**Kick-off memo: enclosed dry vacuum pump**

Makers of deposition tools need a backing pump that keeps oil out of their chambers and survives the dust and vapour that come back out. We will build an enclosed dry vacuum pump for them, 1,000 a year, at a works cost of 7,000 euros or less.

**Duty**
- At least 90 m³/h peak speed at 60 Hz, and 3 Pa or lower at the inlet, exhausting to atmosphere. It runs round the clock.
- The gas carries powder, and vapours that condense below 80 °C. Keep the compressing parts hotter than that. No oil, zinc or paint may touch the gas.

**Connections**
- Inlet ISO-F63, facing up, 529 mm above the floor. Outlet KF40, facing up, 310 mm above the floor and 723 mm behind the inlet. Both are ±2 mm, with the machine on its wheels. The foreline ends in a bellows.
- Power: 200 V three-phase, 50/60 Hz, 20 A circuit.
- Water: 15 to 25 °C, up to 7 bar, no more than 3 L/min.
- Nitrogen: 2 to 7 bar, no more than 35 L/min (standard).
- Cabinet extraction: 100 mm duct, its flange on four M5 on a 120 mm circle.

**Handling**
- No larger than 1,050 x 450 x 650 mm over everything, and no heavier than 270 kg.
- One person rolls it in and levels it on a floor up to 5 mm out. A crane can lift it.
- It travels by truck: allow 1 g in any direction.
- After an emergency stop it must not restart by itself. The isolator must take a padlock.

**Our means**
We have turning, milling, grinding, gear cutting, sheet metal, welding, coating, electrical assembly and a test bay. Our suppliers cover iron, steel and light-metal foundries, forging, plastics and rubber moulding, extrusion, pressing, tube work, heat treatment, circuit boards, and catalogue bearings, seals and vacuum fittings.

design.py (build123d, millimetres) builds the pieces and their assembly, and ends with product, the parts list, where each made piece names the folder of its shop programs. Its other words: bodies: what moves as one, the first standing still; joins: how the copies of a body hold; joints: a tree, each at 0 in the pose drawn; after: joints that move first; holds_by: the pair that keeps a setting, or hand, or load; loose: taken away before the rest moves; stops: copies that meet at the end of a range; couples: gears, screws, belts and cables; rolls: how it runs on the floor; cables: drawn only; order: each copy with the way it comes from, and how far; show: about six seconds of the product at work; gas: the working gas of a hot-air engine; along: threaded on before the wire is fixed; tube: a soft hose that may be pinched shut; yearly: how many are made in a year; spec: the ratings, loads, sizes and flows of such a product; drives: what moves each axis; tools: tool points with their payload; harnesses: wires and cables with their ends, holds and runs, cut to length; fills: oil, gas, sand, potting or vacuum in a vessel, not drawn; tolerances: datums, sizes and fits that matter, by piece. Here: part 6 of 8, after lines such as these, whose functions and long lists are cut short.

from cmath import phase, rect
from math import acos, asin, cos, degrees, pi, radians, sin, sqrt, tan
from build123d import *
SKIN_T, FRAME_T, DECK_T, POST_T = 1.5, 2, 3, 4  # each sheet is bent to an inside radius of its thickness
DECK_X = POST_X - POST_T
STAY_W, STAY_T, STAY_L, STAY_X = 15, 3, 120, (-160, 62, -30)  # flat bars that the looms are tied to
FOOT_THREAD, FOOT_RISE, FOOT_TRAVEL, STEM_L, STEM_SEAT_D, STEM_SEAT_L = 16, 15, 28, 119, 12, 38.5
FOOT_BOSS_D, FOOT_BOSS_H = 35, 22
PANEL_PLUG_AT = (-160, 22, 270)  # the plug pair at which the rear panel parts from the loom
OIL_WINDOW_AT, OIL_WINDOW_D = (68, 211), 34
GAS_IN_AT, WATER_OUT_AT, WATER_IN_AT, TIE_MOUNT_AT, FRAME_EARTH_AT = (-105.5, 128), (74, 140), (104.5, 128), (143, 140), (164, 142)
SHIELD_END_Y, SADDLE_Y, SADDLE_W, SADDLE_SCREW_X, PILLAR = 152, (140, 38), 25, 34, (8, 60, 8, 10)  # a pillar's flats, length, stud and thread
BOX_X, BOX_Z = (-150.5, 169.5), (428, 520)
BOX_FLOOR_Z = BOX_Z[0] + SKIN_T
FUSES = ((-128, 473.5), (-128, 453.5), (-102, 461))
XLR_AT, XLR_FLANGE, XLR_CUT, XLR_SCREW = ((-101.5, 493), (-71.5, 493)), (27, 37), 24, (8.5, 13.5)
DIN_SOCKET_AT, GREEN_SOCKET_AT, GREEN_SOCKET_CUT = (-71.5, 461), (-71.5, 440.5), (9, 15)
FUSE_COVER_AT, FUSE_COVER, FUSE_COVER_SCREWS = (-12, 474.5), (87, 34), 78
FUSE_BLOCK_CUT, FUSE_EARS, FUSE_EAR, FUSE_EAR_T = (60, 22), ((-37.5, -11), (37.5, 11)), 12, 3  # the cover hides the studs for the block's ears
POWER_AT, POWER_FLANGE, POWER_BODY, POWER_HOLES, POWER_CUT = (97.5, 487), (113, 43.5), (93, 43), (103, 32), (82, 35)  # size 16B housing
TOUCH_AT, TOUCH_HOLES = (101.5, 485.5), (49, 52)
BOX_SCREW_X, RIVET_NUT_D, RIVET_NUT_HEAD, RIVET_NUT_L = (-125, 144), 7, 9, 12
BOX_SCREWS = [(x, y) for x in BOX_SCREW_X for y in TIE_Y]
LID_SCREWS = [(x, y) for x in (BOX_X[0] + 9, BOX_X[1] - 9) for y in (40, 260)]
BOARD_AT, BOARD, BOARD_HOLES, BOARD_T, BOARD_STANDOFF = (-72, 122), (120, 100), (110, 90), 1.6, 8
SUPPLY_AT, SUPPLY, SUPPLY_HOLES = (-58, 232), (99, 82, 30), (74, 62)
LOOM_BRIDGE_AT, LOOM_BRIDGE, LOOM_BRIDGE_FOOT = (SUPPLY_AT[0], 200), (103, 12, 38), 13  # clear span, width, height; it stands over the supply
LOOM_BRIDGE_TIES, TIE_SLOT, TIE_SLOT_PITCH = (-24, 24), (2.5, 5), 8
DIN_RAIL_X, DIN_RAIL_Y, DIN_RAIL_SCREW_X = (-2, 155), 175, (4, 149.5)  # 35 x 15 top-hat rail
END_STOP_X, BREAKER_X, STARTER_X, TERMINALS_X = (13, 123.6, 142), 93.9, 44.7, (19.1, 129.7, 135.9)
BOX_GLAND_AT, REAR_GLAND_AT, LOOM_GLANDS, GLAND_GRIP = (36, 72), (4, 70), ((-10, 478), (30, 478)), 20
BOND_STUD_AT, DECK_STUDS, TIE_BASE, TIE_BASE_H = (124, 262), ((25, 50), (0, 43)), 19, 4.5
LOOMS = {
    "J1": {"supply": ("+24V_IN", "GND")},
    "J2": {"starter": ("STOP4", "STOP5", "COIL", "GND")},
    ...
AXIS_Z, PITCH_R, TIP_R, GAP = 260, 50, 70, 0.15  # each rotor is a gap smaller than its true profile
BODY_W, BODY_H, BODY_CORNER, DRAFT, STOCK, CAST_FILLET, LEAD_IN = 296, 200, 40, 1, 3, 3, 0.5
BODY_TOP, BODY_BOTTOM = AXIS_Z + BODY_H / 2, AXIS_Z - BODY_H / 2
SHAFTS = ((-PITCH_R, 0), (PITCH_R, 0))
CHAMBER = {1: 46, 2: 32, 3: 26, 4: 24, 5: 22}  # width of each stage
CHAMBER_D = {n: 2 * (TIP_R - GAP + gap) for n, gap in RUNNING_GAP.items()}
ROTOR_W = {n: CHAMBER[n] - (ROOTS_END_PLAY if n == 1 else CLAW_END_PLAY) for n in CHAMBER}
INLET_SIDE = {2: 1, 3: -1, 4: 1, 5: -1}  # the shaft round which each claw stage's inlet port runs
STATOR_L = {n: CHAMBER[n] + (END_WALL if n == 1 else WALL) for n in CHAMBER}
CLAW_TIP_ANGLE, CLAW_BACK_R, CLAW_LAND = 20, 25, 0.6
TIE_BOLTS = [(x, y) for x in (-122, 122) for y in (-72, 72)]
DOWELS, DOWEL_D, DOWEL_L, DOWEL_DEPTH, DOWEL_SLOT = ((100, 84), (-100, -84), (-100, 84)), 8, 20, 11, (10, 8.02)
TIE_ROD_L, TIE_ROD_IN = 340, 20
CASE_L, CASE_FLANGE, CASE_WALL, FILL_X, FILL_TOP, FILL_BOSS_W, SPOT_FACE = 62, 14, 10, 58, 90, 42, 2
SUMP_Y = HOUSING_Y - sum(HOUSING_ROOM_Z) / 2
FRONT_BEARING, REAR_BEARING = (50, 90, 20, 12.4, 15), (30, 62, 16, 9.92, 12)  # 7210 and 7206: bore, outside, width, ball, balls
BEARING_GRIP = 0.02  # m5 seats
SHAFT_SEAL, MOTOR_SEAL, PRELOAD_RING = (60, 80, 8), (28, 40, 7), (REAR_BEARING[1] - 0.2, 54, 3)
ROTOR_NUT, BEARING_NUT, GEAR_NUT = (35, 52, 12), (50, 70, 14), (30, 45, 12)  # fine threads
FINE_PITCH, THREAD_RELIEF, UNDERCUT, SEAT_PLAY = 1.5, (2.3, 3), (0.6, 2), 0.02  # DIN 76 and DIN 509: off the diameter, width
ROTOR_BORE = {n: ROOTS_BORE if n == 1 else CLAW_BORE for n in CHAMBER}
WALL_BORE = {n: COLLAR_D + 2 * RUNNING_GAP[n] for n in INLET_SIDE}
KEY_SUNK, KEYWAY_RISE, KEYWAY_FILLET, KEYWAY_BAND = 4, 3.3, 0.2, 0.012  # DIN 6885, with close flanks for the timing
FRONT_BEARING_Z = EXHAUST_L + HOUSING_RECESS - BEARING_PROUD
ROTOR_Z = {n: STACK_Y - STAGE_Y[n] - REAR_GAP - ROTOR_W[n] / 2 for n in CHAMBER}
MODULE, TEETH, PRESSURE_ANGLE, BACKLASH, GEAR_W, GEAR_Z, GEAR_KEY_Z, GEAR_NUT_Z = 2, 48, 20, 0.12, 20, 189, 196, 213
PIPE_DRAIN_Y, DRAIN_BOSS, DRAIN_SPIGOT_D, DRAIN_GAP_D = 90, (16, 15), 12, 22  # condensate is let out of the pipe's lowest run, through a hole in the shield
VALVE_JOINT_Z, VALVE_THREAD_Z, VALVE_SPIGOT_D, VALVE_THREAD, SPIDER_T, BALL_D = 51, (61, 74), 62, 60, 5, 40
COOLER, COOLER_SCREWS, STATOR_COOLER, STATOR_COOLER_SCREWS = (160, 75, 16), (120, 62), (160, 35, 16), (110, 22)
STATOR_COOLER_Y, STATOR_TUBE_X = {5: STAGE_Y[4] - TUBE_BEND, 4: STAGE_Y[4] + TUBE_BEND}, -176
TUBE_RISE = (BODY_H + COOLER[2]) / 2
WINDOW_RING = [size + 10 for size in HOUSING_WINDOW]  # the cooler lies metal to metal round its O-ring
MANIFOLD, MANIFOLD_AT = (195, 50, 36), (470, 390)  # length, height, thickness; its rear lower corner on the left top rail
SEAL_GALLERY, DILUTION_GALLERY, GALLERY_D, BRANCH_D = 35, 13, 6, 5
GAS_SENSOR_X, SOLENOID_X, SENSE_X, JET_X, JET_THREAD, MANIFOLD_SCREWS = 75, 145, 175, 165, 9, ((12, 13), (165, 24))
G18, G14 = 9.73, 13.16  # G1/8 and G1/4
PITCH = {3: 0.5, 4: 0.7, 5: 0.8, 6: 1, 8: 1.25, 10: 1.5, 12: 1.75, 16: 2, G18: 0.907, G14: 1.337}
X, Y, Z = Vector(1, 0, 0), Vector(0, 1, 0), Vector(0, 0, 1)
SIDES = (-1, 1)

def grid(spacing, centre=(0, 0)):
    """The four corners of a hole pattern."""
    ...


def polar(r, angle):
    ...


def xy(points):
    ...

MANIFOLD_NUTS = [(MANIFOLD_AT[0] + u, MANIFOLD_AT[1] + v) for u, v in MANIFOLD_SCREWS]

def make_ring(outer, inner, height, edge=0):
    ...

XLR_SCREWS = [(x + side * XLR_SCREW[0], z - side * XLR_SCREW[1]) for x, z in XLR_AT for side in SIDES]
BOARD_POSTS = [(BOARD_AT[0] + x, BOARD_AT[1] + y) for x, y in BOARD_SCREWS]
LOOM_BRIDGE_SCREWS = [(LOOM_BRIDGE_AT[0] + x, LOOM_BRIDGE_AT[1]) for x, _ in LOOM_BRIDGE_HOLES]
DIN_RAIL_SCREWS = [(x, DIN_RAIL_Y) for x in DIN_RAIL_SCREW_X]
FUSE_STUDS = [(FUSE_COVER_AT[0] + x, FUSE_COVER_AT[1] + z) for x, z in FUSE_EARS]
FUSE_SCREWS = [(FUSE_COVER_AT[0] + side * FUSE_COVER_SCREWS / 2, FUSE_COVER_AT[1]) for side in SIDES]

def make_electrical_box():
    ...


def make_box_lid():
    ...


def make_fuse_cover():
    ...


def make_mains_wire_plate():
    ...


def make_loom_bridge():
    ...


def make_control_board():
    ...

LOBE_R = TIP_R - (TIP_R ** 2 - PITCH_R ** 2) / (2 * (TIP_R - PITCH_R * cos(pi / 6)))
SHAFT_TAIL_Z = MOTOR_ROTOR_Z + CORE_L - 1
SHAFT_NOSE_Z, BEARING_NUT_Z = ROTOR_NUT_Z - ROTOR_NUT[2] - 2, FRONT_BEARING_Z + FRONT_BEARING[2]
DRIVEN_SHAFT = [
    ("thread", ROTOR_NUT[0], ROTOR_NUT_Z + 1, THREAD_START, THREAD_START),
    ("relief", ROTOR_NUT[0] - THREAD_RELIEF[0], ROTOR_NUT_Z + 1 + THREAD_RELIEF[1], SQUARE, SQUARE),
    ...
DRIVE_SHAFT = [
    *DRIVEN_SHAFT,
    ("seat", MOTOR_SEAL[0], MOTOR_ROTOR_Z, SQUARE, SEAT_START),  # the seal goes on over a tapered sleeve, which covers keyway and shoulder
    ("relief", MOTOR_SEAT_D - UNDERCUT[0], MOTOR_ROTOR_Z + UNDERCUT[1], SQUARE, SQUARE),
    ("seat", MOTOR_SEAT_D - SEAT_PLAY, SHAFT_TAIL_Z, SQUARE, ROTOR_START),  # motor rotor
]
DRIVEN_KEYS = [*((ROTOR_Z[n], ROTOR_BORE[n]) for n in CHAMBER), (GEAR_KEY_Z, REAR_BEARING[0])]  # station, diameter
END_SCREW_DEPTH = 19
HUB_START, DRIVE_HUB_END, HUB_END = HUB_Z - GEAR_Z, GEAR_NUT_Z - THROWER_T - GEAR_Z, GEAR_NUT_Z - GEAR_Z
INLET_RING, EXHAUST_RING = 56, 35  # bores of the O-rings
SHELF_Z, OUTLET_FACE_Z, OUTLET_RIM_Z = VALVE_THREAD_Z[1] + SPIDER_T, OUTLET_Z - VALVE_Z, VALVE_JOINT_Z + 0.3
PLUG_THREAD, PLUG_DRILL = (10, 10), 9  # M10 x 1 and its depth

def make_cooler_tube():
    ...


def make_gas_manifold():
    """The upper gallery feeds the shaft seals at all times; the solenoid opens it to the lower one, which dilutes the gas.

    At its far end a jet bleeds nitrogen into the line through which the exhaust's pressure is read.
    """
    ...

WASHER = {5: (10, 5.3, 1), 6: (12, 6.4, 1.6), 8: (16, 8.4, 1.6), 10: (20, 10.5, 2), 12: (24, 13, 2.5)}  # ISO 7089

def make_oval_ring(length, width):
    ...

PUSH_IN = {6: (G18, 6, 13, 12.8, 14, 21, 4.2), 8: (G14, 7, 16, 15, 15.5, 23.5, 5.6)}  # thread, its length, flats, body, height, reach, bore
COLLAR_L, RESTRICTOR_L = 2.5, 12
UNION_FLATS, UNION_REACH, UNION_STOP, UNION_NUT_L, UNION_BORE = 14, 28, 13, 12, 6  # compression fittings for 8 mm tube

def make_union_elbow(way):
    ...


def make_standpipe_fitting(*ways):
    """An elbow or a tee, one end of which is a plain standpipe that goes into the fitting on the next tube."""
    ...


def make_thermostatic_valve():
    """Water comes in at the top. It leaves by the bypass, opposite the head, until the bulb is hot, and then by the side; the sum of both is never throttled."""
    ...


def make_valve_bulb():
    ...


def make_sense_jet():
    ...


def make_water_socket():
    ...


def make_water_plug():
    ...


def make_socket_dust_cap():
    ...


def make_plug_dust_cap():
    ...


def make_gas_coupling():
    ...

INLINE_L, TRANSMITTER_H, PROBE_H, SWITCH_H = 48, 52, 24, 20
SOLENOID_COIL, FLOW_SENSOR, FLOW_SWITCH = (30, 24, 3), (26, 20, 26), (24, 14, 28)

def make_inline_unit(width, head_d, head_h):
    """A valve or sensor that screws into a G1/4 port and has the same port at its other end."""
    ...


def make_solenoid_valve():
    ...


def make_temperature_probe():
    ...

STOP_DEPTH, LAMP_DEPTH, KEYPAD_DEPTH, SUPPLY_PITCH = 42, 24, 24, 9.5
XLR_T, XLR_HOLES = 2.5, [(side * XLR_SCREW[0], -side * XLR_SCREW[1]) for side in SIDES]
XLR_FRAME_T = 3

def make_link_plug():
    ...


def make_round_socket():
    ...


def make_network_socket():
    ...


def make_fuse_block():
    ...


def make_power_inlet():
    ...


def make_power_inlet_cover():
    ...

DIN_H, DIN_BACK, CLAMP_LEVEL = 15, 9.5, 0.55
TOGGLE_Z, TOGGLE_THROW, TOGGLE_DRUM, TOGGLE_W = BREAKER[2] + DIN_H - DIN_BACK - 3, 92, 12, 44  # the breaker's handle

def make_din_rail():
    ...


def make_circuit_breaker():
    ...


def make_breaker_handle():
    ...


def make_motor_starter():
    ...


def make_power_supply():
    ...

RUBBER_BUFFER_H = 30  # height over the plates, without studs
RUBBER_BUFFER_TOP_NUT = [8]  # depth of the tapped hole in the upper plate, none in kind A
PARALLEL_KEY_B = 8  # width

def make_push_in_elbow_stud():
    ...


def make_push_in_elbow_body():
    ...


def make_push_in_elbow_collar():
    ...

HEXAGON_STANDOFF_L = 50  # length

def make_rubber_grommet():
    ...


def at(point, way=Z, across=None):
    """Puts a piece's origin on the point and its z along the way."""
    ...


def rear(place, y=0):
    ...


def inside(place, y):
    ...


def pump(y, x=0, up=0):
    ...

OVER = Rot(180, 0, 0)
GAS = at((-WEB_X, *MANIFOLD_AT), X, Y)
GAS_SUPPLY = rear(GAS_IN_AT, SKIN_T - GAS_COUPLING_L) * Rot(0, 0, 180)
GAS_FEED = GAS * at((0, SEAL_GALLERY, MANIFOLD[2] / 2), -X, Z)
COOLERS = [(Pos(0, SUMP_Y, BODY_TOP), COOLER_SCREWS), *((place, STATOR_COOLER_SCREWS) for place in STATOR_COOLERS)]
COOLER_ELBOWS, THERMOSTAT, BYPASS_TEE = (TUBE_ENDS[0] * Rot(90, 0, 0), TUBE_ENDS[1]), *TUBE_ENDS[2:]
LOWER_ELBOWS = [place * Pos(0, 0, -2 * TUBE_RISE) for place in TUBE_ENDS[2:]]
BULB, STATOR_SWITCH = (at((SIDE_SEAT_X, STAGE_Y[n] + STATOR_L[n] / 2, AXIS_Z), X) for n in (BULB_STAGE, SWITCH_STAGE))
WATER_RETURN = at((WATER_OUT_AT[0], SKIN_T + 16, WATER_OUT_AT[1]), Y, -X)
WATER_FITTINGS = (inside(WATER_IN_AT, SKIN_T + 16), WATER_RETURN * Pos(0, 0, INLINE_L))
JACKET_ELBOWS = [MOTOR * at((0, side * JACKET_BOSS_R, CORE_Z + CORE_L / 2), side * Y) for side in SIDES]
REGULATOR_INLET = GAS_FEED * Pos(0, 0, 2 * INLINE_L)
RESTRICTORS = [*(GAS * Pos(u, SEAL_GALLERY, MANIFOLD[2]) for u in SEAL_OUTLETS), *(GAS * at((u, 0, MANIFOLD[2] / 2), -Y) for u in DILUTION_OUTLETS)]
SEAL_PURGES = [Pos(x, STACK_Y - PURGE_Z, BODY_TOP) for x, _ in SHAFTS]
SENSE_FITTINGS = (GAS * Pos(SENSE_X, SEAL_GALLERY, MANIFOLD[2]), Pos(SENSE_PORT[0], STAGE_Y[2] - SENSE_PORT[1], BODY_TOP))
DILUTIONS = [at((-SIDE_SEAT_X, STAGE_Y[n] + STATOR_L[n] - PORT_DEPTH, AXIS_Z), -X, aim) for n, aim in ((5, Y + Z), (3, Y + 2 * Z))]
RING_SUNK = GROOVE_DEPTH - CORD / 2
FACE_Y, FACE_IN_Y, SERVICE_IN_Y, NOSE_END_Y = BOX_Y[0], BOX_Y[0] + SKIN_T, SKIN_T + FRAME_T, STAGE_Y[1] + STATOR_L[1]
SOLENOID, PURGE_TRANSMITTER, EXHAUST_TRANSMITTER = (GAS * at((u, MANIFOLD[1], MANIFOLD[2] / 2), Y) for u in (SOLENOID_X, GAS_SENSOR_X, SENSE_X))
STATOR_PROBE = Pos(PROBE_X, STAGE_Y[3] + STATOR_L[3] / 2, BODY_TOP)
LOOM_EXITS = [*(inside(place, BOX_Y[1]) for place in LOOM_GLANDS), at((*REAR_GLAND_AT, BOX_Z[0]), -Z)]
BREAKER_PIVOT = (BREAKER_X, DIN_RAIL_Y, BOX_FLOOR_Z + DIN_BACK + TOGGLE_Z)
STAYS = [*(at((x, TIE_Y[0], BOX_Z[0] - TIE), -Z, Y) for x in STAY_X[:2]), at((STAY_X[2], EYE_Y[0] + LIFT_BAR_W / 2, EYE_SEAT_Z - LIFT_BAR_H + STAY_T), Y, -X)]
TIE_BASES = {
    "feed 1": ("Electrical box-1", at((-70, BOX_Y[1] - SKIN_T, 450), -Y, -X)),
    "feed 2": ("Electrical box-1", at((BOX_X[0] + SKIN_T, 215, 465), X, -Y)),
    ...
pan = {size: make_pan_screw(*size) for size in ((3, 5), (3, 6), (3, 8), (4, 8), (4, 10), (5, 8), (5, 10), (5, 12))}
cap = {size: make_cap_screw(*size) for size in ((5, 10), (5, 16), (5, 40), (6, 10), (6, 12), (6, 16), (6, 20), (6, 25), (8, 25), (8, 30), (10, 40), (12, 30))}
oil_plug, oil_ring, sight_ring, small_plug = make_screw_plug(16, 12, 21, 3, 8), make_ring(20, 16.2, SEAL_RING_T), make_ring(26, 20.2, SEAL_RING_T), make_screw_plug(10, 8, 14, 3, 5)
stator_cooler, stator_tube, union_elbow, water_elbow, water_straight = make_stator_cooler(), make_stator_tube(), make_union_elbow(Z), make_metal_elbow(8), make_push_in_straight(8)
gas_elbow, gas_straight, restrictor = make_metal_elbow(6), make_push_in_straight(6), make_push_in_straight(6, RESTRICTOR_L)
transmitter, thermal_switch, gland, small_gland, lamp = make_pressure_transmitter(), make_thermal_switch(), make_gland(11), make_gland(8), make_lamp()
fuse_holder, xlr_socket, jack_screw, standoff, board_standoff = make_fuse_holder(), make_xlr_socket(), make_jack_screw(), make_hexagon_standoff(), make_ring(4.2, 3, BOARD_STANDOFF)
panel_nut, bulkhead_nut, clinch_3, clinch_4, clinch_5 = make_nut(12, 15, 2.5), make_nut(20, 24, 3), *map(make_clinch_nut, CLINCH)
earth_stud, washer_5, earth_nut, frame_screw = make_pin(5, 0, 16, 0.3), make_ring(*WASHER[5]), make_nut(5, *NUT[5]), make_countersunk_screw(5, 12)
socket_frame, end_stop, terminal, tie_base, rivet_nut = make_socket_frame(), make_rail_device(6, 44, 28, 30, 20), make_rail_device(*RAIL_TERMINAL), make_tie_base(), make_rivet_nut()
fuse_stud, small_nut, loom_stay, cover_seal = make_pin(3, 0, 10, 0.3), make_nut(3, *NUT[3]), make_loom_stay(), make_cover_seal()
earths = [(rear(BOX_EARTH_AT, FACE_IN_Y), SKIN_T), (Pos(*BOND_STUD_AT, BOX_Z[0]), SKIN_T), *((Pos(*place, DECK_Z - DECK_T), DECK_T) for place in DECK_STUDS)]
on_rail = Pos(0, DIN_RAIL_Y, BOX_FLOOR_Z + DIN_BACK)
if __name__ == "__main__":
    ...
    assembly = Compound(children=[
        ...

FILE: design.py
        Pos(0, SUMP_Y, AXIS_Z + TUBE_RISE) * make_cooler_tube(),  # Cooler tube-1
        *[pump(y) * stator_tube for y in STATOR_COOLER_Y.values()],  # Stator tube
        Pos(0, SUMP_Y, BODY_TOP - RING_SUNK) * make_oval_ring(*WINDOW_RING),  # Cooler O-ring-1
        *[place * Pos(x, y, COOLER[2]) * cap[6, 25] for place, screws in COOLERS for x, y in grid(screws)],  # Cooler screw
        *[place * union_elbow for place in COOLER_ELBOWS],  # Cooler elbow
        THERMOSTAT * make_thermostatic_valve(),  # Thermostatic valve-1
        BULB * make_valve_bulb(),  # Valve bulb-1
        BYPASS_TEE * make_standpipe_fitting(-X, Y),  # Bypass tee-1
        LOWER_ELBOWS[0] * make_union_elbow(Y),  # Return elbow-1
        LOWER_ELBOWS[1] * make_standpipe_fitting(-X),  # Standpipe elbow-1
        *[place * water_elbow for place in JACKET_ELBOWS],  # Jacket elbow
        rear(WATER_OUT_AT, SKIN_T) * make_water_socket(),  # Water outlet coupling-1
        rear(WATER_IN_AT, SKIN_T) * make_water_plug(),  # Water inlet coupling-1
        *[inside(place, SERVICE_IN_Y) * bulkhead_nut for place in (WATER_OUT_AT, WATER_IN_AT)],  # Water coupling nut
        rear(WATER_OUT_AT, SKIN_T) * make_socket_dust_cap(),  # Outlet dust cap-1
        rear(WATER_IN_AT, SKIN_T) * make_plug_dust_cap(),  # Inlet dust cap-1
        rear(WATER_OUT_AT, SKIN_T - 11) * make_ring(26, 22.6, 15),  # Tether collar-1
        WATER_RETURN * make_inline_unit(*FLOW_SWITCH),  # Water flow switch-1
        WATER_FITTINGS[1] * water_straight,  # Water return fitting-1
        WATER_FITTINGS[0] * water_straight,  # Water supply fitting-1
        rear(GAS_IN_AT, SKIN_T) * make_gas_coupling(),  # Nitrogen coupling-1
        inside(GAS_IN_AT, SERVICE_IN_Y) * panel_nut,  # Nitrogen coupling nut-1
        GAS_SUPPLY * make_push_in_elbow_stud(),  # Nitrogen elbow stud-1
        GAS_SUPPLY * make_push_in_elbow_body(),  # Nitrogen elbow-1
        GAS_SUPPLY * make_push_in_elbow_collar(),  # Nitrogen elbow collar-1
        GAS * make_gas_manifold(),  # Gas manifold-1
        *[GAS * Pos(u, v, MANIFOLD[2]) * cap[5, 40] for u, v in MANIFOLD_SCREWS],  # Manifold screw
        *[at((-DECK_X, y, z), -X) * clinch_5 for y, z in MANIFOLD_NUTS],  # Manifold clinch nut
        *[GAS * at((MANIFOLD[0], v, MANIFOLD[2] / 2), X) * small_plug for v in (DILUTION_GALLERY, SEAL_GALLERY)],  # Manifold plug
        GAS * at((JET_X, SEAL_GALLERY, MANIFOLD[2] / 2), X) * make_sense_jet(),  # Sense jet-1
        *[place * gas_straight for place in SENSE_FITTINGS],  # Sense fitting
        *[place * restrictor for place in RESTRICTORS],  # Purge restrictor
        SOLENOID * make_solenoid_valve(),  # Dilution solenoid valve-1
        PURGE_TRANSMITTER * transmitter,  # Purge pressure transmitter-1
        GAS_FEED * make_inline_unit(*FLOW_SENSOR),  # Purge flow sensor-1
        GAS_FEED * Pos(0, 0, INLINE_L) * Rot(0, 0, 180) * make_inline_unit(26, 22, 50),  # Purge regulator-1
        REGULATOR_INLET * water_straight,  # Regulator fitting-1
        *[place * gas_straight for place in SEAL_PURGES],  # Seal purge fitting
        *[place * gas_elbow for place in DILUTIONS],  # Dilution elbow
        EXHAUST_TRANSMITTER * transmitter,  # Exhaust pressure transmitter-1
        STATOR_PROBE * make_temperature_probe(),  # Stator temperature probe-1
        STATOR_SWITCH * thermal_switch,  # Stator thermal switch-1

        Pos(0, FACE_Y, BOX_Z[0]) * make_electrical_box(),  # Electrical box-1
        Pos(0, FACE_Y, BOX_Z[1]) * make_box_lid(),  # Box lid-1
        *[Pos(x, y, BOX_FLOOR_Z) * pan[5, 12] for x, y in BOX_SCREWS],  # Box screw
        *[Pos(x, y, BOX_Z[0]) * rivet_nut for x, y in BOX_SCREWS],  # Rivet nut
        *[Pos(x, y, BOX_Z[1]) * pan[3, 6] for x, y in LID_SCREWS],  # Lid screw
        *[at((x, y, BOX_Z[1] - 2 * SKIN_T), -Z) * clinch_3 for x, y in LID_SCREWS],  # Lid clinch nut
        *[rear(place, FACE_Y) * fuse_holder for place in FUSES],  # Fuse holder
        rear(DIN_SOCKET_AT, FACE_Y) * make_round_socket(),  # Round socket-1
        *[inside(place, FACE_IN_Y) * panel_nut for place in (*FUSES, DIN_SOCKET_AT)],  # Socket nut
        rear(XLR_AT[0], FACE_Y) * xlr_socket,  # Stop circuit socket-1
        rear(XLR_AT[0], FACE_Y) * make_link_plug(),  # Link plug-1
        rear(XLR_AT[1], FACE_Y) * xlr_socket,  # Tool socket-1
        *[rear(place, FACE_Y - XLR_T) * pan[3, 8] for place in XLR_SCREWS],  # Socket screw
        *[rear(place, FACE_IN_Y + XLR_FRAME_T) * socket_frame for place in XLR_AT],  # Socket frame
        rear(GREEN_SOCKET_AT, FACE_Y) * make_network_socket(),  # Network socket-1
        rear(FUSE_COVER_AT, FACE_Y) * make_fuse_block(),  # Fuse block-1
        *[inside(place, FACE_Y) * fuse_stud for place in FUSE_STUDS],  # Fuse block stud
        *[inside(place, FACE_IN_Y + FUSE_EAR_T) * small_nut for place in FUSE_STUDS],  # Fuse block nut
        rear(FUSE_COVER_AT, FACE_Y) * make_fuse_cover(),  # Fuse cover-1
        *[rear(place, FACE_Y - FRAME_T) * pan[4, 8] for place in FUSE_SCREWS],  # Fuse cover screw
        *[inside(place, FACE_IN_Y) * clinch_4 for place in (*FUSE_SCREWS, *grid(POWER_HOLES, POWER_AT))],  # Box clinch nut
        *[place * earth_stud for place, _ in earths],  # Earth stud
        *[place * Pos(0, 0, sheet) * washer_5 for place, sheet in earths],  # Earth washer
        *[place * Pos(0, 0, sheet + WASHER[5][2]) * earth_nut for place, sheet in earths],  # Earth nut
        rear(POWER_AT, FACE_Y) * make_power_inlet(),  # Power inlet-1
        rear(POWER_AT, FACE_Y) * make_power_inlet_cover(),  # Power inlet cover-1
        *[rear(place, FACE_Y - 4) * pan[4, 10] for place in grid(POWER_HOLES, POWER_AT)],  # Power inlet screw
        *[inside(place, FACE_IN_Y) * standoff for place in grid(TOUCH_HOLES, TOUCH_AT)],  # Wire plate standoff
        *[rear(place, FACE_Y) * pan[3, 6] for place in grid(TOUCH_HOLES, TOUCH_AT)],  # Standoff screw
        inside(TOUCH_AT, FACE_IN_Y + HEXAGON_STANDOFF_L) * make_mains_wire_plate(),  # Mains wire plate-1
        *[inside(place, FACE_IN_Y + HEXAGON_STANDOFF_L + SKIN_T) * pan[3, 6] for place in grid(TOUCH_HOLES, TOUCH_AT)],  # Wire plate screw
        inside(TOUCH_AT, FACE_IN_Y + HEXAGON_STANDOFF_L + SKIN_T) * make_rubber_grommet(),  # Grommet-1
        *[place * small_gland for place in LOOM_EXITS],  # Loom gland
        *[place * OVER * Pos(0, 0, SKIN_T) * bulkhead_nut for place in LOOM_EXITS],  # Loom gland nut
        at((*BOX_GLAND_AT, BOX_Z[0]), -Z) * gland,  # Box gland-1
        Pos(*BOX_GLAND_AT, BOX_FLOOR_Z) * bulkhead_nut,  # Box gland nut-1
        *[place * tie_base for _, place in TIE_BASES.values()],  # Tie base
        Pos(0, DIN_RAIL_Y, BOX_FLOOR_Z) * make_din_rail(),  # Top-hat rail-1
        *[Pos(x, y, BOX_FLOOR_Z + 1) * pan[4, 8] for x, y in DIN_RAIL_SCREWS],  # Top-hat rail screw
        Pos(*LOOM_BRIDGE_AT, BOX_FLOOR_Z) * make_loom_bridge(),  # Loom bridge-1
        *[Pos(x, y, BOX_FLOOR_Z + SKIN_T) * pan[4, 8] for x, y in LOOM_BRIDGE_SCREWS],  # Loom bridge screw
        *[at((x, y, BOX_Z[0]), -Z) * clinch_4 for x, y in (*DIN_RAIL_SCREWS, *LOOM_BRIDGE_SCREWS)],  # Floor clinch nut
        *[on_rail * Pos(x, 0) * end_stop for x in END_STOP_X],  # End clamp
        on_rail * Pos(BREAKER_X, 0) * make_circuit_breaker(),  # Circuit breaker-1
        Pos(*BREAKER_PIVOT) * Rot(TOGGLE_THROW / 2, 0, 0) * make_breaker_handle(),  # Breaker handle-1
        on_rail * Pos(STARTER_X, 0) * make_motor_starter(),  # Motor starter-1
        *[on_rail * Pos(x, 0) * terminal for x in TERMINALS_X],  # Rail terminal
        Pos(*SUPPLY_AT, BOX_FLOOR_Z) * make_power_supply(),  # Power supply-1
        *[at((x, y, BOX_Z[0]), -Z) * pan[3, 5] for x, y in grid(SUPPLY_HOLES, SUPPLY_AT)],  # Supply screw
        *[Pos(x, y, BOX_Z[0]) * board_standoff for x, y in BOARD_POSTS],  # Board standoff
        Pos(*BOARD_AT, BOX_Z[0] + BOARD_STANDOFF) * make_control_board(),  # Control board-1
        *[Pos(x, y, BOX_Z[0] + BOARD_STANDOFF + BOARD_T) * pan[3, 6] for x, y in BOARD_POSTS],  # Board screw
    ])


# The product

def made(name, material, finish, *threads, **more):
    return {name: {"folder": name.lower().replace(" ", "_"), "material": material, "finish": finish, **({"threads": list(threads)} if threads else {}), **more}}


def held(d, z, size, position, *places):
    """Round features along z, with their fit and the diameter of the zone that their axes lie in."""
    return [{"at": [x, y, z], "d": d, "size": size, "position": position} for x, y in places or [(0, 0)]]


def dowelled(face, way, places=DOWELS):
    """Dowel holes are jig-bored in the set-up that finishes the bores."""
    return held(DOWEL_D, face + way * DOWEL_DEPTH / 2, "H7", 0.035, *places)


def levels(place, band, *heights):
    return [{"at": [*place, z], "place": band} for z in heights]


def toleranced(datums, *features):
    return {"general": "ISO 2768-mK", "datums": [list(point) for point in datums], "features": [feature for some in features for feature in some]}


def slotted(face, way, places=DOWELS):
    """A dowel slot's width and place, held at its outer end."""
    length, width = DOWEL_SLOT
    return held(width, face + way * DOWEL_DEPTH / 2, "H8", 0.05, *xy(complex(*place) + rect((length - width) / 2, phase(complex(*place))) for place in places))


def stator_tolerances(stage):
    length = STATOR_L[stage]
    wall = length - CHAMBER[stage]
    front = [held(WALL_BORE[stage], wall / 2, "H7", 0.03, *SHAFTS), levels(JOINT_FACE, 0.025, 0), dowelled(0, 1)] if stage > 1 else []
    return toleranced([(*JOINT_FACE, length), *((*shaft, length - 5) for shaft in SHAFTS)], held(CHAMBER_D[stage], length - 5, "H8", 0.04, *SHAFTS),
                      levels((PITCH_R, TIP_R - 10), 0.025, wall), slotted(length, -1), *front)


def flanks(r, z):
    """Both flanks of a keyway, which hold its width and its angle. With the backlash, a pair of claws is at worst 0.28 degrees out of time; they touch at 0.46."""
    return [feature for side in SIDES for feature in levels((side * PARALLEL_KEY_B / 2, r), KEYWAY_BAND, z)]


def oval(r, z, size, position):
    """A wall round both shafts: its two ends and its two straight sides."""
    return [*held(2 * r, z, size, position, *SHAFTS), *(feature for side in SIDES for feature in levels((0, side * r), position / 2, z))]


def rotor_tolerances(stage):
    """Bore, keyway, and the arcs of the profile, which are cut in the bore's set-up and take their angle from the keyway."""
    arcs = [held(2 * (LOBE_R - GAP), 0, "h8", 0.035, *xy(polar(TIP_R - LOBE_R, a) for a in (0, 120, 240)))] if stage == 1 else [
        *(held(2 * (r - GAP), 0, "h8", 0.035) for r in (TIP_R, PITCH_R)), held(2 * (CLAW_BACK_R - GAP), 0, "h8", 0.035, *xy([polar(TIP_R - CLAW_BACK_R, CLAW_TIP_ANGLE)]))]
    bore, half = ROTOR_BORE[stage], ROTOR_W[stage] / 2
    face, key = (0, -bore / 2 - 4), flanks(bore / 2 + 1.5, 0)
    return toleranced([(*face, half), (0, 0, 0), key[0]["at"]], held(bore, 0, "H6", 0.02), levels(face, 0.01, -half), key, *arcs)


def shaft_tolerances(lengths):
    """The seats are ground between centres; the flanks of the keyways for rotors and gear are ground in line, in one set-up."""
    keys = [flanks(d / 2 - KEY_SUNK / 2, z) for z, d in DRIVEN_KEYS]
    return toleranced([(0, SHAFT_SEAL[0] / 2 - 2, FRONT_BEARING_Z), (0, (FRONT_BEARING[0] + BEARING_GRIP) / 2, FRONT_BEARING_Z + 8), keys[-1][0]["at"]],
                      *(held(d, end - 4, "h5", 0.02 if ROTOR_Z[2] < end < GEAR_NUT_Z + GEAR_NUT[2] else 0.03) for kind, d, end, *_ in lengths if kind == "seat"), *keys)


def hub_tolerances(*more):
    """The fits and run-outs of both gears add up to 0.12 of eccentricity at worst, which takes 0.09 of the backlash."""
    bore = REAR_BEARING[0]
    return toleranced([(0, -bore / 2 - 2, HUB_START), (0, 0, GEAR_W / 2)], held(bore, GEAR_W / 2, "H6", 0.02), flanks(bore / 2 + 1.5, GEAR_W / 2), *more)


def bought(name, sold_as, material, finish, grams, *threads, **more):
    return {name: {"bought": sold_as, "material": material, "finish": finish, "grams": grams, **({"threads": list(threads)} if threads else {}), **more}}


def standard(sold_as, *names, **more):
    return {name: {"bought": sold_as, **more} for name in names}


def thread(male, d, pitch, start, end, place=(0, 0)):
    return {"male": male, "d": d, "pitch": pitch, "from": [*place, start], "to": [*place, end]}


def shaft_threads(lengths):
    starts = [SHAFT_NOSE_Z, *(end for _, _, end, *_ in lengths)]
    return [thread(True, d, FINE_PITCH, start, end) for start, (kind, d, end, *_) in zip(starts, lengths) if kind == "thread"]


def copies(name, last, first=1, step=1):
    return [f"{name}-{k}" for k in range(first, last + 1, step)]


def put(names, way=None, travel=30, **more):
    names = [names] if isinstance(names, str) else names
    return {"put": names, **({"from": list(way), "travel": travel} if way else {}), **more}


def group(name, first, *steps):
    return {"group": name, "steps": [put(first), *steps]}


def rail_nuts(side):
    k = 1 + (side > 0)
    return [put(copies("Frame clinch nut", 6 * k, 6 * k - 5), -side * X), put(copies("Ledge clinch nut", 6 * k, 6 * k - 5), -Z), put(f"Panel clinch nut-{k}", Y)]


def joined(how, host, *names):
    return [[name, host, how] for name in names]


def spot(place, *point):
    """A point of a placed piece, in the cabinet's coordinates."""
    return [round(value, 3) for value in (place * Pos(*point)).position]


def heading(place, axis):
    return spot(Location((0, 0, 0), place.orientation), *axis)


def straight_end(copy, place, tube, extra=0):
    return {"on": copy, "by": "fitting", "at": spot(place, 0, 0, PUSH_IN[tube][5] + extra - COLLAR_L), "out": heading(place, Z)}


def elbow_end(copy, place, tube):
    *_, height, reach, _ = PUSH_IN[tube]
    return {"on": copy, "by": "fitting", "at": spot(place, reach, 0, height), "out": heading(place, X)}


def union_end(copy, place, way):
    return {"on": copy, "by": "fitting", "at": spot(place, *way * UNION_REACH), "out": heading(place, way)}


def hose(name, tube, start, end, *way):
    """way: the free lengths, and the tie bases between them."""
    return {"name": name, "after": "Box screw-1", "ends": {"in": start, "out": end}, "runs": [["in", *way, "out"]],
            "holds": {base: tied(base, tube) for base in way if isinstance(base, str)},
            "cables": [{"kind": f"PFA hose {tube}x{tube - 2}", "d": tube, "from": "in", "to": "out"}]}


def clamp_end(copy, x, device, side, wires=1):
    """The first clamps of a device on the rail, on its rear (-1) or front (1) side."""
    width, height, _, _, shoulder, poles = device
    return {"on": copy, "by": "ferrule", "out": [0, side, 0], "row": [1, 0, 0], "pitch": width / poles,
            "at": [x - (poles - wires) * width / poles / 2, DIN_RAIL_Y + side * height / 2, BOX_FLOOR_Z + DIN_H + CLAMP_LEVEL * shoulder]}


def phases(start, end, *nets):
    return [[net, f"{start}.{pin}", f"{end}.{pin}", f"2.5 mm2 {colour} silicone", MOTOR_AMPS] for pin, net, colour in zip((1, 2, 3), nets, ("brown", "black", "grey"))]


def plugged(copy, place, by, point, out=Z, row=X, **more):
    """A wire end on a bought part, given in the part's own coordinates."""
    return {"on": copy, "by": by, "at": spot(place, *point), "out": heading(place, out), "row": heading(place, row), **more}


def behind(copy, place, depth, pitch, by="solder"):
    """The tags at the back of a part that sits in a panel."""
    return plugged(copy, place, by, (0, 0, -depth), -Z, pitch=pitch)


def supply_end(first, last):
    """Screw terminals of the power supply: +V, -V, PE, N, L."""
    return plugged("Power supply-1", Pos(*SUPPLY_AT, BOX_FLOOR_Z), "fork M3", (SUPPLY[0] / 2 - 8, SUPPLY_PITCH * ((first + last) / 2 - 3), 0.7 * SUPPLY[2]), X, Y, pitch=SUPPLY_PITCH)


def ring_end(stud, place, z, out):
    return {"on": stud, "by": "ring M5", "at": [*place, z], "out": list(out), "row": list(Z)}


def hold(point, along, **by):
    return {"at": list(point), "along": list(along), **by}


def tie_base_copy(name):
    return f"Tie base-{list(TIE_BASES).index(name) + 1}"


def stuck_on(*hosts):
    return [put(tie_base_copy(name), heading(place, Z), 15) for name, (host, place) in TIE_BASES.items() if host in hosts]


def tied(name, bundle):
    place = TIE_BASES[name][1]
    return hold(spot(place, 0, 0, TIE_BASE_H + bundle / 2), heading(place, X), tie=tie_base_copy(name))


def stayed(k, side, along, bundle):
    """A tie round a loom stay, with the bundle on one of its two faces."""
    return hold(spot(STAYS[k - 1], 0, side * (STAY_T + bundle) / 2, along), heading(STAYS[k - 1], Z), tie=f"Loom stay-{k}")


def bridged(k, bundle):
    return hold((LOOM_BRIDGE_AT[0] + LOOM_BRIDGE_TIES[k - 1], LOOM_BRIDGE_AT[1], BOX_FLOOR_Z + LOOM_BRIDGE[2] + bundle / 2), Y, tie="Loom bridge-1")


def loom_gland(k):
    return hold(spot(LOOM_EXITS[k - 1], 0, 0, GLAND_GRIP), heading(LOOM_EXITS[k - 1], Z), by=f"Loom gland-{k}")


def sleeved(*via):
    return {"via": list(via), "cover": "braid"}


def twisted(*via):
    """A branch that carries the data bus."""
    return {"via": list(via), "cover": "twisted"}


def wire_colour(net):
    return next(colour for kind, colour in (("+24V", "red"), ("GND", "blue"), ("STOP", "orange"), ("", "white")) if net.startswith(kind))


def panel_plug(way, mate):
    """One half of the plug pair behind the rear panel, which is reached from the left side."""
    return {"by": "Micro-Fit 2x3", "at": list(PANEL_PLUG_AT), "out": list(way), "row": list(X), "mates": mate, "after": "Rear panel screw-1"}


def loom(name, header, after, size, amps, ends, holds, *runs, wires=()):
    """The wires from a header of the control board. Where they pass a gland, their contacts go into the housing afterwards."""
    pins = [(net, f"{end}.{pin}") for end, nets in LOOMS[header].items() for pin, net in enumerate(nets, 1)]
    return {"name": name, "after": after, "holds": holds, "runs": list(runs),
            "ends": {"board": {"board": "Control board-1", "ref": header, "fitted_in_place": "gland" in holds}, **ends},
            "wires": [*([net, f"board.{k}", pin, f"{size} {wire_colour(net)}", amps] for k, (net, pin) in enumerate(pins, 1)), *wires]}


def shaft_set(k):
    """What both shafts carry."""
    return [*[f"{name}-{k}" for name in ("Roots rotor", *(f"Claw rotor {n}" for n in INLET_SIDE), "Rotor shim", "Rotor nut", "Front bearing inner ring",
                                         "Bearing nut", "Rear bearing inner ring", "Gear key", "Gear nut")],
            *copies("Rotor spacer", 8, k, 2), *copies("Rotor key", 10, k, 2)]


def stage_steps(n):
    """The gears are timed on the first pair of claws while these lie open; each further pair is gauged before its stator goes on."""
    rotor = "Roots rotor" if n == 1 else f"Claw rotor {n}"
    return [put(f"Rotor key-{2 * n - 1}", Z, 15), put(f"Rotor key-{2 * n}", -Z, 15), put(f"{rotor}-1", Y, 280), put(f"{rotor}-2", Y, 280),
            *[put(copies("Timing screw", 6), -Y)] * (n == 5),
            put(copies("Rotor nut", 2) if n == 1 else copies("Rotor spacer", 2 * n - 2, 2 * n - 3), Y, 280), put(copies("Dowel", 3 * n, 3 * n - 2), Y),
            put(f"@stator {n}", Y, 280)]


WHITE, STEEL, SHEET, IRON, STAINLESS, ALUMINIUM = "#d9dbd8 paint", "mild steel S235", "steel DC01", "ductile iron", "stainless steel 316L", "aluminium 6061-T6"
CASTOR, MOUNT = "low machine swivel castor, plate 60 x 60, nylon wheel 50 x 28, 125 kg", "rubber buffer mount 40 x 30 M8, stud 23 mm and tapped hole, EPDM for 120 C"
MOTOR_SET = "built-in induction motor, wound stator and cage rotor 150 x 80, two poles, 200 V three-phase, 3.5 kW"
BEARING_7210, BEARING_7206 = "angular contact bearing 7210, 50 x 90 x 20, 40 deg", "angular contact bearing 7206, 30 x 62 x 16, 40 deg"
POWER_INLET, STOP = "heavy-duty connector 16B, bulkhead housing with hinged cover, 6 pins and earth, 35 A 400 V", "compact emergency stop button 22 mm, 40 mm head, twist release, 2 NC"
BREAKER_D20 = "circuit breaker 3-pole D20 400 V, rated as isolator, takes a padlock"
KF_CLAMP, CENTRING = "KF clamp KF32/40, hinged, wing nut", "centering ring KF40, stainless with FKM O-ring"
ELBOW_6, ELBOW_8 = "push-in elbow G1/8, 6 mm tube, swivelling, 10 bar", "all-metal push-in elbow G1/4, 8 mm tube, FKM seals, 150 C"
G14_STUD, G18_STUD = thread(True, G14, PITCH[G14], 0, -7), thread(True, G18, PITCH[G18], 0, -6)
INLINE = (thread(True, G14, PITCH[G14], 0, -9), thread(False, G14, PITCH[G14], INLINE_L, INLINE_L - 11))
BULKHEAD = (thread(True, 20, 1.5, 0, -16), thread(False, G14, PITCH[G14], -16, -6))
MOTOR_TORQUE, MOTOR_AMPS, EARTH_WIRE = 9.6, 14.5, "2.5 mm2 green-yellow"
FOUR, JOINT_FACE = range(1, 5), (0, BODY_H / 2 - 10)
FOOT_TURN = 360 / PITCH[FOOT_THREAD]  # degrees a millimetre

product = {
    "name": "enclosed five-stage dry vacuum pump",
    "yearly": 1000,
    "pieces": {
        **made("Deck", STEEL, WHITE), **made("Castor rail", STEEL, WHITE), **made("Castor pad", STEEL, WHITE), **made("Mount pad", STEEL, WHITE), **made("Upright", STEEL, WHITE),
        **made("Foot boss", STEEL, WHITE, thread(False, FOOT_THREAD, PITCH[FOOT_THREAD], 0, FOOT_BOSS_H)),
        **made("Front post left", STEEL, WHITE), **made("Front post right", STEEL, WHITE), **made("Top rail left", SHEET, WHITE), **made("Top rail right", SHEET, WHITE),
        **made("Cross tie", STEEL, WHITE), **made("Lifting bar", STEEL, WHITE), **made("Bearer", STEEL, "zinc steel"),
        **made("Foot stem", "free-cutting steel 11SMnPb30", "blackened steel", thread(True, FOOT_THREAD, PITCH[FOOT_THREAD], STEM_SEAT_L, STEM_L)),
        **made("Foot pad", STEEL, "blackened steel"), **made("Foot handwheel", "PA6-GF30", "black plastic"),
        **made("Side cover left", SHEET, WHITE), **made("Side cover right", SHEET, WHITE), **made("Top cover", SHEET, WHITE), **made("Rear panel", SHEET, WHITE),
        **made("Front cover", "ABS V0", "#d9dbd8 plastic"), **made("Service plate", SHEET, WHITE), **made("Outlet guard", SHEET, WHITE),
        **made("Guard plate", SHEET, WHITE), **made("Pipe shield", SHEET, WHITE), **made("Pipe saddle", "stainless steel 304", "stainless"),

        **made("Electrical box", SHEET, WHITE), **made("Box lid", SHEET, WHITE), **made("Fuse cover", SHEET, WHITE), **made("Mains wire plate", SHEET, "zinc steel"),
        **made("Control board", "FR4", "green plastic"),
        **{name: entry for n in CHAMBER for name, entry in made(f"Stator {n}", IRON, "dark grey paint", inside="cast iron").items()},
        **{name: entry for n in INLET_SIDE for name, entry in made(f"Claw rotor {n}", IRON, "ground steel").items()},
        **made("Roots rotor", IRON, "ground steel"), **made("Rotor spacer", "steel C45", "ground steel"),
        **made("Exhaust housing", IRON, "dark grey paint", inside="cast iron"),
        **made("Bearing housing", "cast iron GJL-300", "dark grey paint", *[thread(False, 12, PITCH[12], 0, TIE_ROD_IN + 2, place) for place in TIE_BOLTS]),
        **made("Gear case", "cast iron GJL-300", "dark grey paint", thread(False, 20, 1.5, CASE_L, CASE_L - CASE_WALL, (OIL_WINDOW_AT[0], OIL_WINDOW_AT[1] - AXIS_Z))),
        **made("Drive shaft", "alloy steel 42CrMo4", "ground steel", *shaft_threads(DRIVE_SHAFT), thread(False, 8, PITCH[8], SHAFT_TAIL_Z, SHAFT_TAIL_Z - END_SCREW_DEPTH)),
        **made("Driven shaft", "alloy steel 42CrMo4", "ground steel", *shaft_threads(DRIVEN_SHAFT)),
        **made("Seal plate", "cast iron GJL-300", "blackened steel"), **made("Preload ring", "steel C45", "ground steel"),
        **made("Oil tube", "free-cutting steel 11SMnPb30", "steel"), **made("Oil thrower", SHEET, "steel"),
        **made("Drive gear", "nitriding steel 31CrMoV9", "ground steel"), **made("Driven gear", "nitriding steel 31CrMoV9", "ground steel"),
        **made("Gear hub", "steel C45", "steel"), **made("Sight tube", "free-cutting steel 11SMnPb30", "blackened steel", thread(True, 20, 1.5, 0, -CASE_WALL)),
        **made("Motor housing", "aluminium A356", "nickel"), **made("Motor jacket", "aluminium A356", "nickel"), **made("Motor cover", "aluminium A356", "aluminium"),
        **made("Front potting", "cast epoxy", "black plastic"), **made("Rear potting", "cast epoxy", "black plastic"), **made("Rotor end plate", STEEL, "steel"),
        **made("Inlet foot", STAINLESS, "stainless"), **made("Inlet tube", STAINLESS, "stainless"), **made("Inlet flange", STAINLESS, "stainless"),
        **made("Exhaust flange", STAINLESS, "stainless"), **made("Exhaust pipe", STAINLESS, "stainless"), **made("Ball spider", STAINLESS, "stainless"),
        **made("Check valve cup", STAINLESS, "stainless", thread(True, VALVE_THREAD, FINE_PITCH, VALVE_THREAD_Z[0] + THREAD_RELIEF[1], VALVE_THREAD_Z[1])),
        **made("Outlet flange", STAINLESS, "stainless", thread(False, VALVE_THREAD, FINE_PITCH, VALVE_THREAD_Z[0] + 1.5, SHELF_Z - THREAD_RELIEF[1])),
        **made("Cooler", ALUMINIUM, "aluminium"), **made("Gas manifold", ALUMINIUM, "aluminium"),
        **made("Guard cheek", SHEET, WHITE), **made("Loom stay", STEEL, WHITE), **made("Loom bridge", SHEET, "zinc steel"), **made("Cover seal", "foam", "black rubber"),
        **made("Stator cooler", ALUMINIUM, "aluminium"), **made("Cooler tube", STAINLESS, "stainless"), **made("Front top cover", SHEET, WHITE),
        **made("Stator tube", STAINLESS, "stainless"), **made("Bellows guard", STEEL, WHITE),
        **made("Drain boss", STAINLESS, "stainless", thread(False, PLUG_THREAD[0], 1, -DRAIN_BOSS[1], PLUG_THREAD[1] - DRAIN_BOSS[1])),
        **made("Snubber strap", "steel S355MC", "zinc steel"), **made("Snubber bush", "free-cutting steel 11SMnPb30", "zinc steel"), **made("Heat break", "G10 laminate", "#a9b884 plastic"),

        **standard("ISO7045 M3x5", "Supply screw"), **standard("ISO7045 M3x8", "Socket screw"),
        **standard("ISO7045 M3x6", "Lid screw", "Standoff screw", "Wire plate screw", "Board screw"),
        **standard("ISO7045 M4x8", "Guard plate screw", "Fuse cover screw", "Top-hat rail screw", "Loom bridge screw"), **standard("ISO7045 M4x10", "Power inlet screw"),
        **standard("ISO7045 M5x8", "Side cover screw", "Top cover screw", "Front cover screw", "Service plate screw", "Shield screw"),
        **standard("ISO7045 M5x12", "Box screw"), **standard("ISO4762 M5x10", "Pillar screw", "Saddle screw", "Bellows guard screw"),
        **bought("Shield pillar", "hexagon standoff M5 x 60, male-female, 8 across flats, steel", "steel", "zinc steel", 25, thread(True, 5, PITCH[5], 0, -PILLAR[2]),
                 thread(False, 5, PITCH[5], PILLAR[1], PILLAR[1] - PILLAR[3])),
        **standard("ISO4762 M5x16", "Motor cover screw"), **standard("ISO4762 M5x40", "Manifold screw"), **standard("ISO10642 M5x12", "Frame screw"),
        **standard("ISO4762 M6x10", "Castor screw"), **standard("ISO4762 M6x12", "Snubber screw"), **standard("ISO4762 M6x16", "Seal plate screw"), **standard("ISO4762 M6x20", "Timing screw"),
        **standard("ISO4762 M6x25", "Cooler screw"), **standard("ISO4762 M8x30", "Mount screw"),
        **standard("ISO4762 M8x25", "Motor screw", "Inlet screw", "Exhaust screw", "Rotor end screw"), **standard("ISO4762 M10x40", "Bearer screw"),
        **standard("ISO4762 M12x30", "Gear case screw"), **standard("ISO7089 M8", "Exhaust washer"), **standard("ISO7089 M10", "Bearer washer"),
        **standard(f"ROD M12x{TIE_ROD_L}", "Tie rod"), **standard("ISO4032 M12", "Tie rod nut"), **standard("ISO7089 M12", "Tie rod washer"),
        **standard("STUD M5x16", "Earth stud"), **standard("ISO4032 M5", "Earth nut"),
        **standard("ISO7089 M5", "Earth washer", "Motor earth washer", "Pillar washer", "Saddle washer", "Rear panel washer", "Guard washer", "Bellows guard washer"),
        **standard("ISO7045 M5x10", "Motor earth screw", "Rear panel screw", "Guard screw"),
        **standard("STUD M3x10", "Fuse block stud"), **standard("ISO4032 M3", "Fuse block nut", "Jack screw nut"), **standard("CLINCH M3", "Lid clinch nut"),
        **standard("STUD M6x20", "Frame earth stud"), **standard("ISO4032 M6", "Frame earth nut"), **standard("ISO7089 M6", "Frame earth washer"),
        **standard("CLINCH M4", "Guard plate clinch nut", "Box clinch nut", "Floor clinch nut"),
        **standard("CLINCH M5", "Guard clinch nut", "Manifold clinch nut", "Frame clinch nut", "Ledge clinch nut", "Panel clinch nut", "Deck clinch nut",
                   "Saddle clinch nut", "Service plate clinch nut", "Duct clinch nut", "Bellows guard clinch nut"),
        **bought("Rivet nut", "countersunk blind rivet nut M5, 7 mm hole, grip 1.5 to 4", "steel", "zinc steel", 2, thread(False, 5, 0.8, 0, -RIVET_NUT_L)),
        **standard("STANDOFF M3x8", "Board standoff"), **standard("ISO2338 8x20", "Dowel"), **standard("DIN6799 12", "Foot clip"), **standard("DIN6799 6", "Pad clip"),
        **standard(f"ORING {INLET_RING}x3", "Inlet O-ring", material="rubber FKM"), **standard(f"ORING {EXHAUST_RING}x3", "Exhaust O-ring", material="rubber FKM"),
        **standard("ORING 59x2", "Valve O-ring", material="rubber FKM"), **standard("ORING 167.5x3", "Jacket O-ring", material="rubber EPDM"),
        **bought("Stator O-ring", "O-ring 215 x 3, FKM", "rubber FKM", "black rubber", 9), **bought("Housing O-ring", "O-ring 215 x 3, FKM", "rubber FKM", "black rubber", 9),
        **bought("Cooler O-ring", "O-ring 103 x 3, FKM", "rubber FKM", "black rubber", 4.4), **bought("Seal plate O-ring", "O-ring 190 x 3, FKM", "rubber FKM", "black rubber", 8),
        **standard("parallel key DIN6885 A 8 x 7 x 20, steel C45, flanks ground to h6", "Rotor key", "Gear key", "Motor key", material="steel C45", finish="steel", grams=8),
        **standard("hex lock nut M12x1, 15 across flats, 2.5 high", "Lamp nut", "Socket nut", "Nitrogen coupling nut", "Reset button nut", material="brass", finish="nickel", grams=2,
                   threads=[thread(False, 12, 1, 0, 2.5)]),
        **standard("hex lock nut M20x1.5, 24 across flats, 3 high", "Water coupling nut", "Box gland nut", "Loom gland nut", material="brass", finish="nickel", grams=5,
                   threads=[thread(False, 20, 1.5, 0, 3)]),
        **bought("Stop switch nut", "hex lock nut M22x1, 26 across flats, 2.5 high", "brass", "nickel", 4, thread(False, 22, 1, 0, 2.5)),
        **bought("Rotor nut", "precision lock nut M35 x 1.5, 52 x 12, radial screws", "alloy steel 42CrMo4", "blackened steel", 103, thread(False, 35, 1.5, 0, 12)),
        **bought("Bearing nut", "precision lock nut M50 x 1.5, 70 x 14, radial screws", "alloy steel 42CrMo4", "blackened steel", 195, thread(False, 50, 1.5, 0, 14)),
        **bought("Gear nut", "precision lock nut M30 x 1.5, 45 x 12, radial screws", "alloy steel 42CrMo4", "blackened steel", 78, thread(False, 30, 1.5, 0, 12)),
        **bought("Motor stator core", MOTOR_SET, "laminated silicon steel", "steel", 6000), **bought("Motor winding", MOTOR_SET, "copper, impregnated", "copper", 2650),
        **bought("Motor rotor core", MOTOR_SET, "laminated silicon steel", "steel", 2050), **bought("Motor cage", MOTOR_SET, "aluminium", "aluminium", 265),
        **bought("Rotor shim", "shim ring 45 x 55 x 1, steel, DIN 988", "steel", "steel", 6.2),
        **bought("Front bearing outer ring", BEARING_7210, "bearing steel 100Cr6", "ground steel", 212),
        **bought("Front bearing inner ring", BEARING_7210, "bearing steel 100Cr6 ring and rolling elements, cage", "ground steel", 258),
        **bought("Rear bearing outer ring", BEARING_7206, "bearing steel 100Cr6", "ground steel", 90),
        **bought("Rear bearing inner ring", BEARING_7206, "bearing steel 100Cr6 ring and rolling elements, cage", "ground steel", 110),
        **bought("Bearing circlip", "bore circlip DIN 472 62 x 2, groove 65 x 2.15", "spring steel", "blackened steel", 12, flexible=True),
        **bought("Gas seal", "rotary shaft seal 60 x 80 x 8, FKM with PTFE lip, runs dry", "rubber FKM", "black rubber", 39),
        **bought("Oil seal", "rotary shaft seal 60 x 80 x 8, type A, FKM", "rubber FKM", "black rubber", 39),
        **bought("Motor seal", "rotary shaft seal 28 x 40 x 7, type A, FKM", "rubber FKM", "black rubber", 11),
        **bought("Sight glass", "oil sight glass M20x1.5, brass", "brass", "brass", 35, thread(True, 20, 1.5, 0, -10)),
        **bought("Sight sealing ring", "sealing ring DIN7603 20 x 26 x 1.5, copper", "copper", "copper", 3),
        **bought("Oil plug sealing ring", "sealing ring DIN7603 16 x 20 x 1.5, copper", "copper", "copper", 1.5),
        **standard("sealing ring DIN7603 26 x 31 x 2, aluminium", "Rodding plug sealing ring", "Blow-off plug sealing ring", material="aluminium", finish="aluminium", grams=1.2),
        **bought("Claw blow-off plug sealing ring", "sealing ring DIN7603 20 x 24 x 1.5, aluminium", "aluminium", "aluminium", 0.5),
        **bought("Claw blow-off plug", "screw plug DIN908 M20x1.5, stainless, hexagon socket 10", "stainless steel 316", "stainless", 42, thread(True, 20, 1.5, 0, -14)),
        **bought("Screw sealing ring", "sealing ring DIN7603 6 x 10 x 1, copper", "copper", "copper", 0.4),
        **bought("Vent filter", "all-metal push-in fitting G1/8 with sintered mist filter, 6 mm tube, FKM seals", "stainless steel 316", "stainless", 24, G18_STUD),
        **bought("Vent check valve", "all-metal push-in check valve G1/8, 6 mm tube, opens at 0.05 bar, FKM seals, 200 C", "stainless steel 316", "stainless", 24, G18_STUD),
        **bought("Oil plug", "screw plug DIN908 M16x1.5, steel, hexagon socket 8", STEEL, "zinc steel", 22, thread(True, 16, 1.5, 0, -12)),
        **standard("screw plug DIN908 M26x1.5, stainless, hexagon socket 12", "Rodding plug", "Blow-off plug", material="stainless steel 316", finish="stainless", grams=76,
                   threads=[thread(True, 26, 1.5, 0, -16)]),
        **standard("screw plug M10x1 with FKM seal, stainless, hexagon socket 5", "Tell-tale plug", "Manifold plug", "Drain plug", material="stainless steel 316", finish="stainless",
                   grams=7, threads=[thread(True, 10, 1, 0, -8)]),
        **bought("Lifting eye", "collar eye bolt M12, eye 20, 400 kg", "forged steel C15E", "blackened steel", 150, thread(True, 12, 1.75, 0, -18)),
        **bought("Castor plate", CASTOR, "zinc steel", "zinc steel", 125), **bought("Castor fork", CASTOR, "zinc steel", "zinc steel", 160),
        **bought("Castor wheel", CASTOR, "PA6", "black plastic", 60),
        **bought("Mount stud plate", MOUNT, "zinc steel", "zinc steel", 28, thread(True, 8, 1.25, 0, -23)),
        **bought("Mount rubber", MOUNT, "rubber EPDM, 55 shore a", "black rubber", 37),
        **bought("Mount nut plate", MOUNT, "zinc steel", "zinc steel", 22, thread(False, 8, 1.25, RUBBER_BUFFER_H, RUBBER_BUFFER_H - RUBBER_BUFFER_TOP_NUT[0])),
        **bought("Side handle", "recessed pull 120 x 46, snap-in", "ABS", "black plastic", 25),
        **bought("Blanking plug", "rectangular blanking plug 15 x 19", "PA6", "dark grey plastic", 1), **bought("Tie mount", "push-in cable tie mount, 5 mm hole", "PA6", "white plastic", 0.6),
        **bought("Tie base", "self-adhesive cable tie base 19 x 19", "PA6", "white plastic", 1),
        **bought("Inlet cap", "protective cap ISO63 with pull tab", "LDPE", "#c9cbdd plastic", 24), **bought("Outlet cap", "protective cap KF40", "LDPE", "#c9cbdd plastic", 4),
        **bought("Exhaust elbow", "weld elbow 90 deg, 40 x 2, R 60, with tangents, 316L", STAINLESS, "stainless", 245),
        **bought("Exhaust bellows", "formed bellows 40 x 52 x 0.3 with liner, one weld end and one KF40 flange, 130 long, 4 mm lateral travel, 316L", STAINLESS, "stainless", 210, flexible=True),
        **bought("Pipe flange", "vacuum flange with weld stub KF40, 30 long", STAINLESS, "stainless", 97),
        **bought("Centring ring", CENTRING, "stainless steel 304", "stainless", 6), **bought("Centring ring seal", CENTRING, "rubber FKM", "black rubber", 5.4),
        **bought("Valve clamp", KF_CLAMP, "aluminium", "aluminium", 66), **bought("Valve clamp bolt", KF_CLAMP, "zinc steel", "zinc steel", 14),
        **bought("Bellows clamp", KF_CLAMP, "aluminium", "aluminium", 66), **bought("Bellows clamp bolt", KF_CLAMP, "zinc steel", "zinc steel", 14),
        **bought("Check ball", "PTFE valve ball 40 mm", "PTFE", "white plastic", 73), **bought("Blow-off ball", "PTFE valve ball 22 mm", "PTFE", "white plastic", 12),
        **bought("Claw blow-off ball", "PTFE valve ball 16 mm", "PTFE", "white plastic", 4.7),
        **bought("Hatch cap", "rectangular pull-off cap for a 100 x 60 opening", "LDPE", "#d9dbd8 plastic", 9),
